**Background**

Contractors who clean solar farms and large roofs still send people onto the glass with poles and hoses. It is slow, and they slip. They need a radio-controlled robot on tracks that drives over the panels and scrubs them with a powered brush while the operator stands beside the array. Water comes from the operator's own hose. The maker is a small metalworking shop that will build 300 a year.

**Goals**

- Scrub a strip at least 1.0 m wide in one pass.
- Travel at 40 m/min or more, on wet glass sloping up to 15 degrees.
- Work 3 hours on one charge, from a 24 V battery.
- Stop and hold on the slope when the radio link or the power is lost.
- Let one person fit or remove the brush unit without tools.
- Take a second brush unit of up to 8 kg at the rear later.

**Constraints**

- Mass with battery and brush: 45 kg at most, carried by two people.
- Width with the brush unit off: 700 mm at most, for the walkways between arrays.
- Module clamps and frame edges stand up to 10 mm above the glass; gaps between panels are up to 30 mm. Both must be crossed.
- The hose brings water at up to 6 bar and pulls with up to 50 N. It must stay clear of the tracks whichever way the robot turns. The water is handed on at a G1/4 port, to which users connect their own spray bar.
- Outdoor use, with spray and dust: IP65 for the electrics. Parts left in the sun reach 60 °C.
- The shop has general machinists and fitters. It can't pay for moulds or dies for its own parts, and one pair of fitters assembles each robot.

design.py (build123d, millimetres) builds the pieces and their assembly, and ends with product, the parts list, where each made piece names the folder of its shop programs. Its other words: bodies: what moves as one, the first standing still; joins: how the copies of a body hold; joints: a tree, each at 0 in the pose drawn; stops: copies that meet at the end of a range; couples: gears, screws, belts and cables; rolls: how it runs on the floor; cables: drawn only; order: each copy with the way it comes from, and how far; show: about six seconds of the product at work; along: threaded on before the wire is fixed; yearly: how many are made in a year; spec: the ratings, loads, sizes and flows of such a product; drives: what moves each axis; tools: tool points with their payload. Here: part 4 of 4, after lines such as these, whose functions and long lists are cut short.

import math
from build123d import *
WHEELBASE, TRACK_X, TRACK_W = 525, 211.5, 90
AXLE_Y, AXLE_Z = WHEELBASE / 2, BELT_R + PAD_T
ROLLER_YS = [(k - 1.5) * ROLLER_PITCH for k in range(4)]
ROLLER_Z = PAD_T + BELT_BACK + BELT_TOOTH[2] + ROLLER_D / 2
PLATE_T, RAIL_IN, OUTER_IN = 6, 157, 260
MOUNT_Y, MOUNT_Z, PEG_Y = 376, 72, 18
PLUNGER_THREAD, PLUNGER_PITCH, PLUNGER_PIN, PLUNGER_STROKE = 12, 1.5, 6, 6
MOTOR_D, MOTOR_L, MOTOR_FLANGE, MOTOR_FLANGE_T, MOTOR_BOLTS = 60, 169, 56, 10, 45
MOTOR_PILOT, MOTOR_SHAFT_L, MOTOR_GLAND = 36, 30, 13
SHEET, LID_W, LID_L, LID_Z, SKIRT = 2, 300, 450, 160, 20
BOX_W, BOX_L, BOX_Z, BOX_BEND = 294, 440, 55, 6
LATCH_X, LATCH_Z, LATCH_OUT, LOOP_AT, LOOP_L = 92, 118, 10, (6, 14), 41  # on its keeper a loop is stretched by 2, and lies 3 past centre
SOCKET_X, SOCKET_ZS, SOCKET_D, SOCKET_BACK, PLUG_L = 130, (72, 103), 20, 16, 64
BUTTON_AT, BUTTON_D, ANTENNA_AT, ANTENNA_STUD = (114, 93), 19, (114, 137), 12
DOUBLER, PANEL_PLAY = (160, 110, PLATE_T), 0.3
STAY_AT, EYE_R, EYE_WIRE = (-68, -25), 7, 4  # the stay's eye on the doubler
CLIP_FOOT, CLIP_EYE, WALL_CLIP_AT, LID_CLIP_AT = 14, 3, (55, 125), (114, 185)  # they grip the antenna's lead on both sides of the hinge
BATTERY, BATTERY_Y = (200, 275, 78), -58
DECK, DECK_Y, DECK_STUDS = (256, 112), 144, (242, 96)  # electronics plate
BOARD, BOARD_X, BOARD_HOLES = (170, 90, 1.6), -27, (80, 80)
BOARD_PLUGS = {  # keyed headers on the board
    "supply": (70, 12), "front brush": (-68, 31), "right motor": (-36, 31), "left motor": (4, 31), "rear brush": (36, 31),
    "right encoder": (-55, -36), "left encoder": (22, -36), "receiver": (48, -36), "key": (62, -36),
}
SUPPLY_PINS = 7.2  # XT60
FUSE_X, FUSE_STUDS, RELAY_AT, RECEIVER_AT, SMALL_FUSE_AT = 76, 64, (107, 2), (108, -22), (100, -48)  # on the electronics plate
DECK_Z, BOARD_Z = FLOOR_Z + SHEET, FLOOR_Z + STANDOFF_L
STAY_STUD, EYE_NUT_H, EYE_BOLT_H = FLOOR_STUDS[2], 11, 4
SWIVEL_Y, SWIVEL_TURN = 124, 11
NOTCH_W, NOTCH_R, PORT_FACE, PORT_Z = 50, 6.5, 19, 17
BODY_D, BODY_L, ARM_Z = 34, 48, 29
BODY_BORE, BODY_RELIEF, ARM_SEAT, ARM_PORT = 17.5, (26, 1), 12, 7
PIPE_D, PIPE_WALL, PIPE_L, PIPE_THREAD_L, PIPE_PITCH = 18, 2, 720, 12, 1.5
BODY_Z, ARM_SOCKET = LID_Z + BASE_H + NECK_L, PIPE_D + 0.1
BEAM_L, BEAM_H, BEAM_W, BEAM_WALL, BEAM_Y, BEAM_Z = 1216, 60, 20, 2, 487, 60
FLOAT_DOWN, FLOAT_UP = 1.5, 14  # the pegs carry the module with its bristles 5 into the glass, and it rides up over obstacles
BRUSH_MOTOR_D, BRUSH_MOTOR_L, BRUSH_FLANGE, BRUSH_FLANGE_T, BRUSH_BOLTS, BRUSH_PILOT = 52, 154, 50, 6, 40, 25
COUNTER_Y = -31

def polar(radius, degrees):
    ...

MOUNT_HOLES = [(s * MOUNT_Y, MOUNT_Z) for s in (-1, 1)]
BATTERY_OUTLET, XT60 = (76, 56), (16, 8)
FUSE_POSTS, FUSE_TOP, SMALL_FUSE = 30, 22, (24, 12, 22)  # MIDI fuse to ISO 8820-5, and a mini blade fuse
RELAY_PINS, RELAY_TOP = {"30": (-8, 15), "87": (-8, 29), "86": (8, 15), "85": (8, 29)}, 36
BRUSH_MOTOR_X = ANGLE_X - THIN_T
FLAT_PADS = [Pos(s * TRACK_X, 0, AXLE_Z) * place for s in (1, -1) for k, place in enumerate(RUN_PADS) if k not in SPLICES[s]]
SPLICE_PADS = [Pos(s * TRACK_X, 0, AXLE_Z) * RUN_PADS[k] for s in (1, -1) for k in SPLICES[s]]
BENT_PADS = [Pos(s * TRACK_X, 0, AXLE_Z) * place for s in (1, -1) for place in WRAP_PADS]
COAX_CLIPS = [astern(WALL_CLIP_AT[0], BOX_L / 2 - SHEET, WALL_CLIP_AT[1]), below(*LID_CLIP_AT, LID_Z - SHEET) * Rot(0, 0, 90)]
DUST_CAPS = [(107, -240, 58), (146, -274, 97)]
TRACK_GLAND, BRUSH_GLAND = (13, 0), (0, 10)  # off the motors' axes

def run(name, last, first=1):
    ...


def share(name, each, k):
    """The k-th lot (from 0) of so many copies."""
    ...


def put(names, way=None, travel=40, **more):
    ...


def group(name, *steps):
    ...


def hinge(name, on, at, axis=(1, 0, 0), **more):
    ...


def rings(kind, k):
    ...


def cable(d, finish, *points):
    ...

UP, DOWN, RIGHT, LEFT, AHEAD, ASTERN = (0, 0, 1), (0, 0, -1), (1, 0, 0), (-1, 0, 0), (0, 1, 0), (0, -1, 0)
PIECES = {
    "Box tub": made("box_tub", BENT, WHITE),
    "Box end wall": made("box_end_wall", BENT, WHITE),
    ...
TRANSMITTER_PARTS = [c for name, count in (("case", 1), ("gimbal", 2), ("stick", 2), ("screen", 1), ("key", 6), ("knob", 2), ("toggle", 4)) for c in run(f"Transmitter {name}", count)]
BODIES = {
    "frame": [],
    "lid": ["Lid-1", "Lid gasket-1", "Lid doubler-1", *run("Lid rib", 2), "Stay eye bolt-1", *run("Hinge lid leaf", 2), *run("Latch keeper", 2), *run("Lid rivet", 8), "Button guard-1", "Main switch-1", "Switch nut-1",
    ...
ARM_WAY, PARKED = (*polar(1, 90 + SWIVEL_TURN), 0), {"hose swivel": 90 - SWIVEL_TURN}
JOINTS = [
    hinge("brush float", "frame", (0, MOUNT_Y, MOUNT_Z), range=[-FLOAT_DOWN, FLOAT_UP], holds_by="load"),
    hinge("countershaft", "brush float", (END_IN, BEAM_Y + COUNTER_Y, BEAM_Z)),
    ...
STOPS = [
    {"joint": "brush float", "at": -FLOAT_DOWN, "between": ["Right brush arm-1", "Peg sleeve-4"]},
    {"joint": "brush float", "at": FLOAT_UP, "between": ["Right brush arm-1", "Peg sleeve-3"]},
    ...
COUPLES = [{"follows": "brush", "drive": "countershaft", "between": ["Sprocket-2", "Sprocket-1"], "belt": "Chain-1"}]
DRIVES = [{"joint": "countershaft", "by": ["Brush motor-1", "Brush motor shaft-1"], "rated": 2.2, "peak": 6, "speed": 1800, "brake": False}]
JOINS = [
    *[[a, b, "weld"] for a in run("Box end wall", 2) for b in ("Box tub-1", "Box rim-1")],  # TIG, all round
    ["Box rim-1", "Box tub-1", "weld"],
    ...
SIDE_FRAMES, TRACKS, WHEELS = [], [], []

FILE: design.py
for k, (side, s) in enumerate((("right", 1), ("left", -1))):
    n, out, inward = k + 1, (s, 0, 0), (-s, 0, 0)
    drive_pulley, idler_pulley = share("Track pulley", 2, k)
    tread = [c for name, places in (("Track pad", FLAT_PADS), ("Splice pad", SPLICE_PADS), ("Bent track pad", BENT_PADS)) for c in share(name, len(places) // 2, k)]
    BODIES[f"{side} track"] = [drive_pulley, *[f"{name}-{n}" for name in ("Track motor shaft", "Key", "Stub shaft", "End washer", "End screw", "Shaft bearing inner ring")]]
    BODIES[f"{side} idler"] = [idler_pulley, f"Idler shaft-{n}", *share("Idler bearing inner ring", 2, k)]
    JOINTS += [hinge(f"{side} track", "frame", (s * TRACK_X, s * AXLE_Y, AXLE_Z), LEFT), hinge(f"{side} idler", "frame", (s * TRACK_X, -s * AXLE_Y, AXLE_Z), LEFT)]
    COUPLES.append({"follows": f"{side} idler", "drive": f"{side} track", "between": [idler_pulley, drive_pulley], "belt": f"Track belt-{n}"})
    DRIVES.append({"joint": f"{side} track", "by": [f"Track motor-{n}", f"Track motor shaft-{n}"], "rated": 6, "peak": 15, "speed": 947, "brake": True})
    WHEELS += [[f"{side} track", drive_pulley], [f"{side} idler", idler_pulley]]
    JOINS += [[f"Idler shaft-{n}", idler_pulley, "glue"], [f"Shaft bearing inner ring-{n}", f"Stub shaft-{n}", "press"]]  # retaining compound on the idler shaft
    JOINS += [[c, f"Track belt-{n}", "glue"] for c in tread]  # bonded all round by the belt's maker, and grooved afterwards

    rollers = []
    for j, y in enumerate(ROLLER_YS):
        r, name = 4 * k + j + 1, f"{side} roller {j + 1}"
        BODIES[name] = [f"Roller-{r}", *share("Roller bearing outer ring", 2, r - 1)]
        JOINTS.append(hinge(name, "frame", (s * TRACK_X, s * y, ROLLER_Z), LEFT))
        COUPLES.append({"follows": name, "drive": f"{side} track", "between": [f"Roller-{r}", drive_pulley], "belt": f"Track belt-{n}"})
        rollers += [
            group(name, put(f"Roller-{r}"), put(rings("Roller", 2 * r - 1), inward, 15), put(f"Roller axle-{r}", out, 100), put(rings("Roller", 2 * r), out, 15),
                  put(f"Bush-{2 * r - 1}", inward, 10)),
            put(f"@{name}", out, 20),
            put(f"Inner axle screw-{6 * k + j + 1}", inward, 25),
            put(f"Bush-{2 * r}", out, 10),  # it covers the axle's flats
        ]

    def take_up_steps(t, way, block):
        return [
            put(f"Take-up housing-{t}", way, 20),
            put(share("Take-up screw", 4, t - 1), way, 20),
            put(f"{block}-{n}", way, 20),
            put(share("Tension block screw", 2, t - 1), way, 25),
        ]

    SIDE_FRAMES.append(group(
        f"{side} frame",
        put(f"Rail-{n}"),
        put([f"Track motor-{n}", f"Track motor shaft-{n}", f"Track motor gland-{n}"], inward, 50),
        put(share("Track motor screw", 4, k), out, 30),
        put(f"Key-{n}", (0, s, 0), 10),
        put(drive_pulley, out, 40),
        group(f"{side} stub", put(f"Stub shaft-{n}"), put(rings("Shaft", n), out, 15)),
        put(f"@{side} stub", out, 40),
        put(f"End washer-{n}", out, 10),
        put(f"End screw-{n}", out, 100),
        *rollers,
        put(share("Plate spacer", 2, k), out, 20),
        put(share("Inner axle screw", 6, k)[4:], inward, 25),
        group(f"{side} idler", put(idler_pulley), put(f"Idler shaft-{n}", out, 115), put(rings("Idler", 2 * n), out, 15)),
        put(f"@{side} idler", out, 25),
        put(rings("Idler", 2 * n - 1), inward, 15),
        # With the idler at the inner end of its slot, the endless belt is flexed over the pulleys from the side.
        put([f"Track belt-{n}", *tread], in_place="wound"),
        *take_up_steps(2 * n - 1, inward, "Pull block"),
        put(f"Jack screw-{2 * n - 1}", (0, -s, 0), 30),
        put(share("Mount block", 2, k), inward, 20),
        put(share("Peg sleeve", 4, k), out, 10),
        put(share("Mount screw", 4, k), out, 35),
    ))
    # The outer plate slides off again with both its housings, for a new belt. The take-up screws are tightened last, once both jack screws are set.
    TRACKS += [
        group(f"{side} plate", put(f"Outer plate-{n}"), put(f"Handle-{n}", out, 20), put(share("Handle screw", 2, k), inward, 30)),
        put(f"@{side} plate", out, 30),
        put(share("Outer axle screw", 6, k), out, 25),
        put(f"Bearing housing-{n}", out, 20),
        put(share("Housing screw", 4, k), out, 20),
        *take_up_steps(2 * n, out, "Tension block"),
        put(f"Jack screw-{2 * n}", (0, s, 0), 30),
    ]

    # the latch on this side
    pivot = (s * LATCH_X, -BOX_L / 2 - LATCH_OUT, LATCH_Z)
    BODIES[f"{side} latch"], BODIES[f"{side} latch loop"] = [f"Latch lever-{n}"], [f"Latch loop-{n}"]
    JOINTS += [
        hinge(f"{side} latch", "frame", pivot, LEFT, range=[0, 100], holds_by="hand"),  # hooked, it stays shut past centre
        hinge(f"{side} latch loop", f"{side} latch", (pivot[0], -BOX_L / 2 - LOOP_AT[0], LATCH_Z - LOOP_AT[1]), LEFT, slack=True),
    ]
    STOPS += [{"joint": f"{side} latch", "at": at, "between": [f"Latch lever-{n}", f"Latch base-{n}"]} for at in (0, 100)]

    # its two plungers: pulled and turned a quarter, they stay out
    for j, (y, z) in enumerate(MOUNT_HOLES):
        p, name = 2 * k + j + 1, f"{side} {'front' if s * y > 0 else 'rear'} plunger"
        stroke, after = ([0, PLUNGER_STROKE], {f"{name}.slide": PLUNGER_STROKE}) if s * y > 0 else ([-PLUNGER_STROKE, 0], {f"{name}.turn": 90})
        BODIES[name] = [f"Plunger pin-{p}", f"Plunger knob-{p}"]
        JOINTS.append({"name": name, "type": "turn-slide", "on": "frame", "moves": name, "at": [s * RAIL_IN, s * y, z], "axis": list(inward), "range": stroke, "after": after})
        STOPS += [{"joint": f"{name}.slide", "at": at, "between": [f"Plunger pin-{p}", f"Plunger body-{p}"]} for at in stroke]

ORDER = [
    put("Box tub-1"),
    put(run("Box end wall", 2), UP, 100),
    put("Box rim-1", UP, 20),
    put(run("Clinch nut", 3), LEFT, 15),
    put(run("Clinch nut", 6, 4), RIGHT, 15),
    *[put(c, path=[[0, 18, 0], [-15, 18, 0], [-15, 18, 110]]) for c in ("Socket-1", "Spare socket-1")],
    *[put(c, path=[[0, -18, 0], [15, -18, 0], [15, -18, 110]]) for c in run("Socket", 3, 2)],
    put(run("Socket nut", 2), ASTERN, 20),
    put(run("Socket nut", 4, 3), AHEAD, 20),
    put("Breather-1", LEFT, 15),
    put("Breather nut-1", RIGHT, 15),
    put(run("Floor stud", 8), DOWN, 25),
    put("Battery tray-1", UP, 110),
    group("electronics", put("Electronics plate-1"), put(run("Plate stud", 3) + run("Standoff", 6), DOWN, 20), put(["Main fuse-1", "Control fuse-1", "Main relay-1", "Receiver-1"], UP, 20),
          put(run("Plate nut", 3), UP, 20), put("Control board-1", UP, 20), put(run("Board screw", 6), UP, 15)),
    put("@electronics", UP, 110),
    put([*run("Floor nut", 7), "Stay eye nut-1"], UP, 110),
    put(run("Wire saddle", 2), path=[[-15, 0, 0], [-15, 0, 110]]),
    put("Coax clip-1", path=[[0, -22, 0], [0, -22, 50]]),
    put([f"Latch {part}-{k}" for k in (1, 2) for part in ("base", "lever", "loop")], ASTERN, 20),
    put(run("Wall rivet", 4), ASTERN, 15),
    put("Battery-1", UP, 110),
    put("Battery plug-1", path=[[0, 12, 0], [0, 12, 60]]),
    put("Battery strap-1", in_place="threaded"),  # through the tray's slots, and pulled tight over the battery
    SIDE_FRAMES[0],
    put(run("Box spacer", 3), RIGHT, 20),
    put("@right frame", RIGHT, 200),
    put(run("Box screw", 3), RIGHT, 35),
    put(run("Cross tie", 2), LEFT, 20),
    put(run("Tie screw", 2), RIGHT, 25),
    SIDE_FRAMES[1],
    put(run("Box spacer", 6, 4), LEFT, 20),
    put("@left frame", DOWN, 120),
    put(run("Box screw", 6, 4), LEFT, 35),
    put(run("Tie screw", 4, 3), LEFT, 25),
    *TRACKS,
    group(
        "lid",
        put("Lid-1"),
        put("Hook post-1", RIGHT, 15),
        *[put(c, LEFT, 15) for c in ("Hook shim-1", "Hook wave washer-1", "Arm hook-1", "Hook washer-1", "Hook screw-1")],
        put("Lid gasket-1", DOWN, 25),
        put("Coax clip-2", DOWN, 25),
        put(run("Lid rib", 2), DOWN, 25),
        put(run("Latch keeper", 2), ASTERN, 15),
        put(run("Lid rivet", 4), ASTERN, 15),
        put([f"Hinge {side} leaf-{k}" for k in (1, 2) for side in ("wall", "lid")], DOWN, 30),
        put(run("Lid rivet", 8, 5), AHEAD, 15),
        put("Button guard-1", UP, 15),
        put("Main switch-1", UP, 70),
        put("Switch nut-1", DOWN, 40),
        put(["Antenna base-1", "Antenna-1", "Antenna tip-1"], UP, 20),
        put("Antenna nut-1", DOWN, 25),
        put("Swivel base-1", UP, 20),
        put("Lid doubler-1", DOWN, 25),
        put(run("Flange screw", 4), UP, 20),
        put("Stay eye bolt-1", DOWN, 25),
        put(["Water outlet-1", "Outlet collar-1"], ASTERN, 20),
        # The swivel is pressed together on the bench, with a tube of 26 x 29 as the anvil under the lower bearing's outer ring.
        group(
            "swivel",
            put("Swivel spindle-1"),
            put(rings("Swivel", 1), UP, 50),
            put(run("Swivel O-ring", 2), UP, 45),
            group("hose arm", put("Swivel housing-1"), put("Hose arm-1", ARM_WAY, 20), put("Hose coupling-1", ARM_WAY, 20)),
            put("@hose arm", UP, 55),
            put(rings("Swivel", 2), UP, 15),
            put("Swivel cap-1", UP, 10),
            put("Cap screw-1", UP, 15),
            put("Base O-ring-1", DOWN, 15),
        ),
        put("@swivel", UP, 20),  # screwed in with a slim spanner on the neck's flats
    ),
    put("@lid", UP, 60),
    put(run("Wall rivet", 8, 5), AHEAD, 15),  # squeezed with the lid held open, and like all rivets set in sealant
    group(
        "brush module",
        put("Brush beam-1"),
        put(run("Rivet nut", 8), ASTERN, 20),
        *[group(f"plug {k + 1}", put(f"Beam plug-{k + 1}"), put(share("End plate dowel", 2, k), way, 15)) for k, way in enumerate((RIGHT, LEFT))],
        put("@plug 1", RIGHT, 40),
        put("@plug 2", LEFT, 40),
        put(run("Beam bolt", 4), ASTERN, 40),
        put(run("Beam nut", 4), AHEAD, 20),
        put("Motor angle-1", ASTERN, 20),
        put("Motor angle-2", ASTERN, 65),
        put(run("Beam screw", 8, 5), ASTERN, 25),
        put(["Brush motor-1", "Brush motor shaft-1", "Brush motor gland-1"], LEFT, 45),
        put(run("Brush motor screw", 4), RIGHT, 25),
        put(["Right brush arm-1", "Left brush arm-1"], ASTERN, 20),
        put(run("Beam screw", 4), ASTERN, 25),
        put("Coupling-1", RIGHT, 35),
        put("Shaft pin-1", UP, 20),
        put("Countershaft-1", RIGHT, 110),
        put("Shaft pin-2", UP, 20),
        put("Shaft collar-1", RIGHT, 265),
        put("Collar screw-1", DOWN, 10),
        group("drive end", put("Drive end plate-1"), put("Bearing housing-3", LEFT, 20), put(share("Housing screw", 4, 2), LEFT, 20)),
        put("@drive end", RIGHT, 50),
        put(run("End plate screw", 2), RIGHT, 25),
        group("sprocket shaft", put("Sprocket shaft-1"), put(rings("Shaft", 5), RIGHT, 45), put("Shim ring-1", RIGHT, 35), put(rings("Shaft", 6), RIGHT, 35)),
        put("@sprocket shaft", RIGHT, 50),
        put("Shaft pin-3", UP, 20),
        put("Bearing housing-4", RIGHT, 35),
        put(share("Housing screw", 4, 3), RIGHT, 20),
        group("driven stub", put("Driven brush stub-1"), put(rings("Shaft", 3), RIGHT, 35), put("Brush housing-1", RIGHT, 40), put("Circlip-1", LEFT, 55)),
        put("@driven stub", RIGHT, 60),
        put("Housing ring-1", LEFT, 50),
        put(run("Housing ring screw", 4), RIGHT, 20),
        # For a new brush, the idle end plate slides off its dowels and its bearing, both core screws come out, and the sleeve is drawn off the core.
        group("idle stub", put("Idle brush stub-1"), put(rings("Shaft", 4), LEFT, 15)),
        group("roller brush", put("Core tube-1"), put("Brush roller-1", LEFT, 1210), put("Brush plug-1", RIGHT, 45), put("Brush plug-2", LEFT, 45),
              put("@idle stub", LEFT, 45), put("Core screw-2", UP, 40)),
        put("@roller brush", LEFT, 45),
        put("Core screw-1", UP, 40),
        group("idle end", put("Idle end plate-1"), put("Brush housing-2", LEFT, 20), put("Housing ring-2", RIGHT, 20), put(run("Housing ring screw", 8, 5), LEFT, 20)),
        put("@idle end", LEFT, 25),
        put(run("End plate screw", 4, 3), LEFT, 25),
        put(run("Bush", 18, 17), RIGHT, 25),
        put(run("Sprocket", 2), RIGHT, 25),
        put(run("Sprocket screw", 2), UP, 15),
        put("Chain-1", in_place="wound"),  # closed by its connecting link, and tensioned by sliding the brush ahead at both ends
        put("Chain cover-1", RIGHT, 40),
        put(run("Cover screw", 2), RIGHT, 50),
    ),
    put("@brush module", UP, 50),
    *[put([f"Plunger {part}-{p}" for part in ("body", "pin", "knob")], LEFT if p < 3 else RIGHT, 30) for p in range(1, 5)],
    *[put([f"Plug {part}-{p}" for part in ("body", "ring", "nut")], AHEAD if p > 1 else ASTERN, 15) for p in range(1, 4)],
    put(run("Dust cap", 2), in_place="tied"),
    put(TRANSMITTER_PARTS, UP, 60),
]


def header(name, dy=0, dx=0):
    return BOARD_X + BOARD_PLUGS[name][0] + dx, DECK_Y + BOARD_PLUGS[name][1] + dy, BOARD_Z + BOARD[2]


def relay_pin(number):
    return RELAY_AT[0] + RELAY_PINS[number][0], DECK_Y + RELAY_AT[1] + RELAY_PINS[number][1], DECK_Z + RELAY_TOP


def socket_pin(end, level, dx=0):
    """Behind the rear (-1) or front (1) wall."""
    return -end * SOCKET_X + dx, end * (BOX_L / 2 - SOCKET_BACK), SOCKET_ZS[level]


def from_battery(pole):
    """From a pole of the battery, out through its plug."""
    return [("frame", (BATTERY_OUTLET[0] + pole * SUPPLY_PINS / 2, BATTERY_Y + BATTERY[1] / 2 + dy, DECK_Z + BATTERY_OUTLET[1]), AHEAD) for dy in (-8, 11)]


def through_clip(body, k, way):
    """Straight through a clip of the antenna's lead."""
    eye = (COAX_CLIPS[k] * Pos(0, 0, CLIP_EYE)).position
    return [(body, eye + Vector(way) * s * CLIP_FOOT / 2, way) for s in (-1, 1)]


def over_hinge(x):
    """From the box, round a loop at the hinge, to the underside of the lid."""
    return [("frame", (x, 192, 112), (0, 1, 0.6)), ("frame", (x, 208, 132), UP), ("lid", (x, 160, 146), ASTERN)]


F, RED, DARK, GREY = "frame", "red rubber", "black rubber", "grey rubber"
PLUG_END, GLAND_X, GLAND_Y = BOX_L / 2 + PLUG_L, MOTOR_L + MOTOR_GLAND - RAIL_IN, AXLE_Y + TRACK_GLAND[0]
FUSE_IN, FUSE_OUT = [(FUSE_X, DECK_Y + s * FUSE_POSTS / 2, DECK_Z + FUSE_TOP) for s in (-1, 1)]
BUTTON_PINS = [(BUTTON_AT[0] + dx, BUTTON_AT[1], LID_Z - 33.5) for dx in (-4, 4)]
SMALL_FUSE_PINS = [(SMALL_FUSE_AT[0] + dx, DECK_Y + SMALL_FUSE_AT[1], DECK_Z + SMALL_FUSE[2]) for dx in (-9, 9)]
STAY_ENDS = (*STAY_STUD, DECK_Z + EYE_NUT_H + EYE_R), (STAY_AT[0], SWIVEL_Y + STAY_AT[1], LID_Z - SHEET - DOUBLER[2] - EYE_BOLT_H - EYE_R)
RECEIVER = (RECEIVER_AT[0], DECK_Y + RECEIVER_AT[1], DECK_Z + 13)

# Supply rails
#   24 V (21 to 29.4) for the motors: battery, XT60 plug, 30 A fuse, 70 A relay, board J1; 4 mm2 wire. They draw 21 A as rated, and their peaks
#     add to 48 A; the controller reads all four currents and holds their sum to 30 A.
#   24 V key line, 0.8 A: 30 A fuse, 2 A fuse, lid button, J10. It feeds both converters, both brakes and the relay's coil, and charges the
#     bridges' capacitors through 22 ohm; the controller closes the relay once they are full. The button takes away relay, gate supply and
#     brake current at once, so it stops and holds the robot even if the relay's contact sticks.
#   12 V, 0.5 A: converter on the board, for the six gate drivers.
#   5 V, 0.5 A: converter on the board, for the controller, the current sensing, the receiver and both encoders.
# Loads and inputs
#   Left track motor, 6 A: MOSFET half bridges (80 V) at U1 and U2, shunt, J2, rear lower socket (15 A), lead with two cores of 1.5 mm2 and five thin ones.
#     A comparator shuts the bridge at 13 A, either way. Encoder and brake (0.25 A, switch Q14) go by the same lead to J7.
#     The MOSFETs take 32 nC, so each is off within 320 ns, inside its driver's shortest dead time of 400.
#   Right track motor, the same: U3 and U4, J3, front lower socket, lead; encoder and brake (Q16) to J8.
#   Brush motor, 4.5 A (11 at peak): U5, J4, front upper socket, lead. Rear brush, if fitted: U6, J5, rear upper socket.
#   Receiver: J6; its coaxial lead goes to the lid antenna. Loss of radio stops all motors.
#   A brake is lifted only while its bridge is on; at rest, at the button, and when a fuse or the battery cuts out, its springs hold the track.
CABLES = [
    # motor leads
    cable(6, DARK, (F, (GLAND_X, -GLAND_Y, AXLE_Z), RIGHT), (F, (68, -320, 60), (1, -2.2, 0.7)), (F, (85, -375, 86), (1, -3, 1)), (F, (106, -396, 93), RIGHT),
          (F, (127, -370, 91), (0.15, 1, -0.15)), (F, (SOCKET_X, -PLUG_END, SOCKET_ZS[0]), AHEAD)),
    cable(6, DARK, (F, (-GLAND_X, GLAND_Y, AXLE_Z), LEFT), (F, (-76, 330, 52), (-0.1, 1, 0)), (F, (-77, 385, 60), (0, 1, 0.4)), (F, (-88, 404, 84), (-0.6, 0, 1)),
          (F, (-103, 378, 100), (-0.4, -1, 0)), (F, (-122, 330, 86), (-0.3, -1, -0.45)), (F, (-SOCKET_X, PLUG_END, SOCKET_ZS[0]), ASTERN)),
    cable(5, DARK, ("brush float", (BRUSH_MOTOR_X - BRUSH_MOTOR_L - MOTOR_GLAND, BEAM_Y + COUNTER_Y, BEAM_Z + BRUSH_GLAND[1]), LEFT), ("brush float", (-157, 438, 64), (0, -1, -0.3)),
          (F, (-136, 416, 64), (1, -0.4, 0.5)), (F, (-119, 385, 98), (0, -1, 0.5)), (F, (-SOCKET_X, PLUG_END, SOCKET_ZS[1]), ASTERN)),
    # battery, fuse, relay, board
    cable(3.5, RED, *from_battery(1), (F, FUSE_IN, DOWN)),
    cable(3.5, RED, (F, FUSE_OUT, UP), (F, (FUSE_X, FUSE_OUT[1], relay_pin("30")[2]), UP), (F, (87.5, 164, 107), (4, 1, 0)), (F, relay_pin("30"), DOWN)),
    cable(3.5, RED, (F, relay_pin("87"), UP), (F, (72, 174, 120), (-3, -1, 0)), (F, header("supply", SUPPLY_PINS / 2), DOWN)),
    cable(3.5, DARK, *from_battery(-1), (F, (52, 130, 110), (-0.5, 1, -0.4)), (F, header("supply", -SUPPLY_PINS / 2), DOWN)),
    # lid button and relay coil
    cable(1.6, RED, (F, FUSE_OUT, UP), (F, (84, 135, 100), (0.2, -1, 0)), (F, SMALL_FUSE_PINS[0], DOWN)),
    cable(1.6, RED, (F, SMALL_FUSE_PINS[1], UP), (F, (104, 140, 110), (-0.1, 1, 0)), *over_hinge(101), ("lid", (106, 116, 128), (0.1, -1, -1)), ("lid", (109, 101, 117), ASTERN), ("lid", BUTTON_PINS[0], UP)),
    cable(1.6, RED, (F, header("key", dx=-2.5), UP), (F, (52, 118, 116), (1, 0.4, 0.2)), (F, (112, 146, 118), (1, 1, -0.1)), *over_hinge(127), ("lid", (122, 116, 128), (-0.1, -1, -1)),
          ("lid", (119, 101, 117), ASTERN), ("lid", BUTTON_PINS[1], UP)),
    cable(1.6, RED, (F, relay_pin("86"), UP), (F, (96, 140, 106), (-1, -0.7, 0)), (F, (52, 113, 104), (-1, -0.3, -0.2)), (F, header("key"), DOWN)),
    cable(1.6, DARK, (F, relay_pin("85"), UP), (F, (108, 152, 113), (-0.6, -1, 0)), (F, (56, 110, 108), (-1, -0.3, -0.3)), (F, header("key", dx=2.5), DOWN)),
    # Radio. Between its two clips the coaxial lead lies in a loop along the hinge, and still hangs slack with the lid open.
    cable(1.8, GREY, (F, (RECEIVER[0] + 10, RECEIVER[1] + 6, RECEIVER[2]), UP), (F, (120, 160, 108), (0, 1, 0.5)), (F, (105, 192, 124), (-1, 0.8, 0.1)), *through_clip(F, 0, LEFT),
          (F, (10, 199, 127), ASTERN), (F, (48, 183, 131), RIGHT), ("lid", (96, 200, 136), (1, 0.4, 0.3)), *through_clip("lid", 1, ASTERN),
          ("lid", (ANTENNA_AT[0], 148, 134), ASTERN), ("lid", (*ANTENNA_AT, LID_Z - 10), UP)),
    cable(2.5, GREY, (F, (RECEIVER[0] - 8, RECEIVER[1] - 6, RECEIVER[2]), UP), (F, (65, 106, 94), LEFT), (F, header("receiver"), DOWN)),
    # board to the front sockets
    cable(5, DARK, (F, header("right motor"), UP), (F, (-88, 160, 102), (-1, -0.5, 0)), (F, (-128, 170, 82), (-0.3, 1, -0.6)), (F, socket_pin(1, 0, 2), AHEAD)),
    cable(3, GREY, (F, header("right encoder"), UP), (F, (-110, 122, 94), (-1, 0.8, 0)), (F, (-134, 170, 76), (0, 1, -0.2)), (F, socket_pin(1, 0, -3), AHEAD)),
    cable(5, DARK, (F, header("front brush"), UP), (F, (-112, 166, 112), (-1, 0, 0.2)), (F, (-130, 188, 106), (-0.1, 1, -0.3)), (F, socket_pin(1, 1), AHEAD)),
    # board to the rear sockets, along the right wall
    cable(5, DARK, (F, header("left motor"), UP), (F, (10, 200, 96), (1, 0.4, 0)), (F, (105, 207, 74), RIGHT), (F, (136, 175, 69), ASTERN), (F, (137, -150, 69), ASTERN), (F, socket_pin(-1, 0, 2), ASTERN)),
    cable(3, GREY, (F, header("left encoder"), UP), (F, (25, 94, 88), (1, -0.3, 0.1)), (F, (105, 86, 92), RIGHT), (F, (136, 56, 76), ASTERN), (F, (137, -150, 75), ASTERN), (F, socket_pin(-1, 0, -3), ASTERN)),
    cable(5, DARK, (F, header("rear brush"), UP), (F, (42, 198, 102), (1, 0.4, 0)), (F, (105, 208, 92), RIGHT), (F, (136, 175, 96), ASTERN), (F, (137, -150, 100), ASTERN), (F, socket_pin(-1, 1), ASTERN)),
    # The lid's stay: a polyester cord, tied so that it is taut at 90 degrees and takes a hand's push off the hinges.
    cable(3, "white plastic", (F, STAY_ENDS[0], (-1, -0.4, 0)), (F, (-131, 25, 80), ASTERN), (F, (-129, -10, 88), (0.1, -1, 0.4)), (F, (-124, -28, 112), UP),
          ("lid", (-118, -4, 134), (0.1, 1, 0.2)), ("lid", (-108, 74, 138), (0.3, 1, 0)), ("lid", (-88, 97, 138), (1, 0.3, 0)), ("lid", STAY_ENDS[1], RIGHT)),
    # cords of the dust caps
    cable(1.2, DARK, (F, (SOCKET_X - 13, -BOX_L / 2 - 2, SOCKET_ZS[0]), LEFT), (F, (DUST_CAPS[0][0] + 4, DUST_CAPS[0][1], DUST_CAPS[0][2] + 12.5), DOWN)),
    cable(1.2, DARK, (F, (SOCKET_X + 13, -BOX_L / 2 - 2, SOCKET_ZS[1]), (1, -0.6, 0)), (F, (DUST_CAPS[1][0] + 4, DUST_CAPS[1][1] + 12.5, DUST_CAPS[1][2]), ASTERN)),
]


def on_arm(distance):
    """A point on the hose arm's middle line."""
    x, y = polar(distance, 90 + SWIVEL_TURN)
    return [x, SWIVEL_Y + y, BODY_Z + ARM_Z]


def travel(tracks, brush, swivel, seconds):
    return {"move": {"left track": tracks, "right track": tracks, "countershaft": brush, "hose swivel": swivel}, "seconds": seconds, "steady": True}


HOSE_END = ARM_SEAT + PIPE_L + 30
SHOW = [
    {"move": {"brush float": FLOAT_UP - 2}, "seconds": 0.5},
    {"move": {"brush float": 0, "countershaft": 360}, "seconds": 0.7},
    travel(900, 3240, 100, 2.4),
    travel(0, 6120, -60, 2.4),
]
SPEC = {
    "grams": 40000,
    "volts": 24,
    "watts": 320,
    "ip": 65,
    "run_hours": 3,
    "mates": [["Swivel base-1", "G1/4"]],
    "work": [
        {"drive": "countershaft", "by": "motor", "out": "brush", "travel": 360, "newtons": 1800, "rated": 2200},
        *[{"drive": f"{side} track", "by": "motor", "out": f"{side} idler", "travel": 360, "newtons": 3000, "rated": 6000} for side in ("left", "right")],
    ],
    "loads": [
        {"on": "Hose coupling-1", "newtons": 50, "way": list(DOWN), "at": on_arm(HOSE_END)},  # the hanging hose
        *[{"on": handle, "newtons": 200, "way": list(UP)} for handle in run("Handle", 2)],  # carried by both handles
        {"in": "Hose arm-1", "bar": 6},
    ],
    # The water ends at the push-in fitting: no spray bar is fitted, and the hose to one is the user's.
    "flows": [{"of": "water", "bar": 6, "in": on_arm(HOSE_END), "out": [0, SWIVEL_Y - PORT_FACE - 10, LID_Z + PORT_Z], "bore": 5}],
}

product = {
    "name": "Tracked solar panel cleaning robot",
    "yearly": 300,
    "pieces": PIECES,
    "bodies": BODIES,
    "joins": JOINS,
    "joints": JOINTS,
    "stops": STOPS,
    "couples": COUPLES,
    "drives": DRIVES,
    "tools": [{"on": "Rail-1", "at": [0, -MOUNT_Y, MOUNT_Z], "payload_kg": 8}],  # a second brush, which both rails carry
    "rolls": {"along": list(AHEAD), "wheels": WHEELS, "driven_by": "left track"},  # it stands on the pads, and steers by the difference of the two drives
    "cables": CABLES,
    "order": ORDER,
    "show": SHOW,
    "spec": SPEC,
}
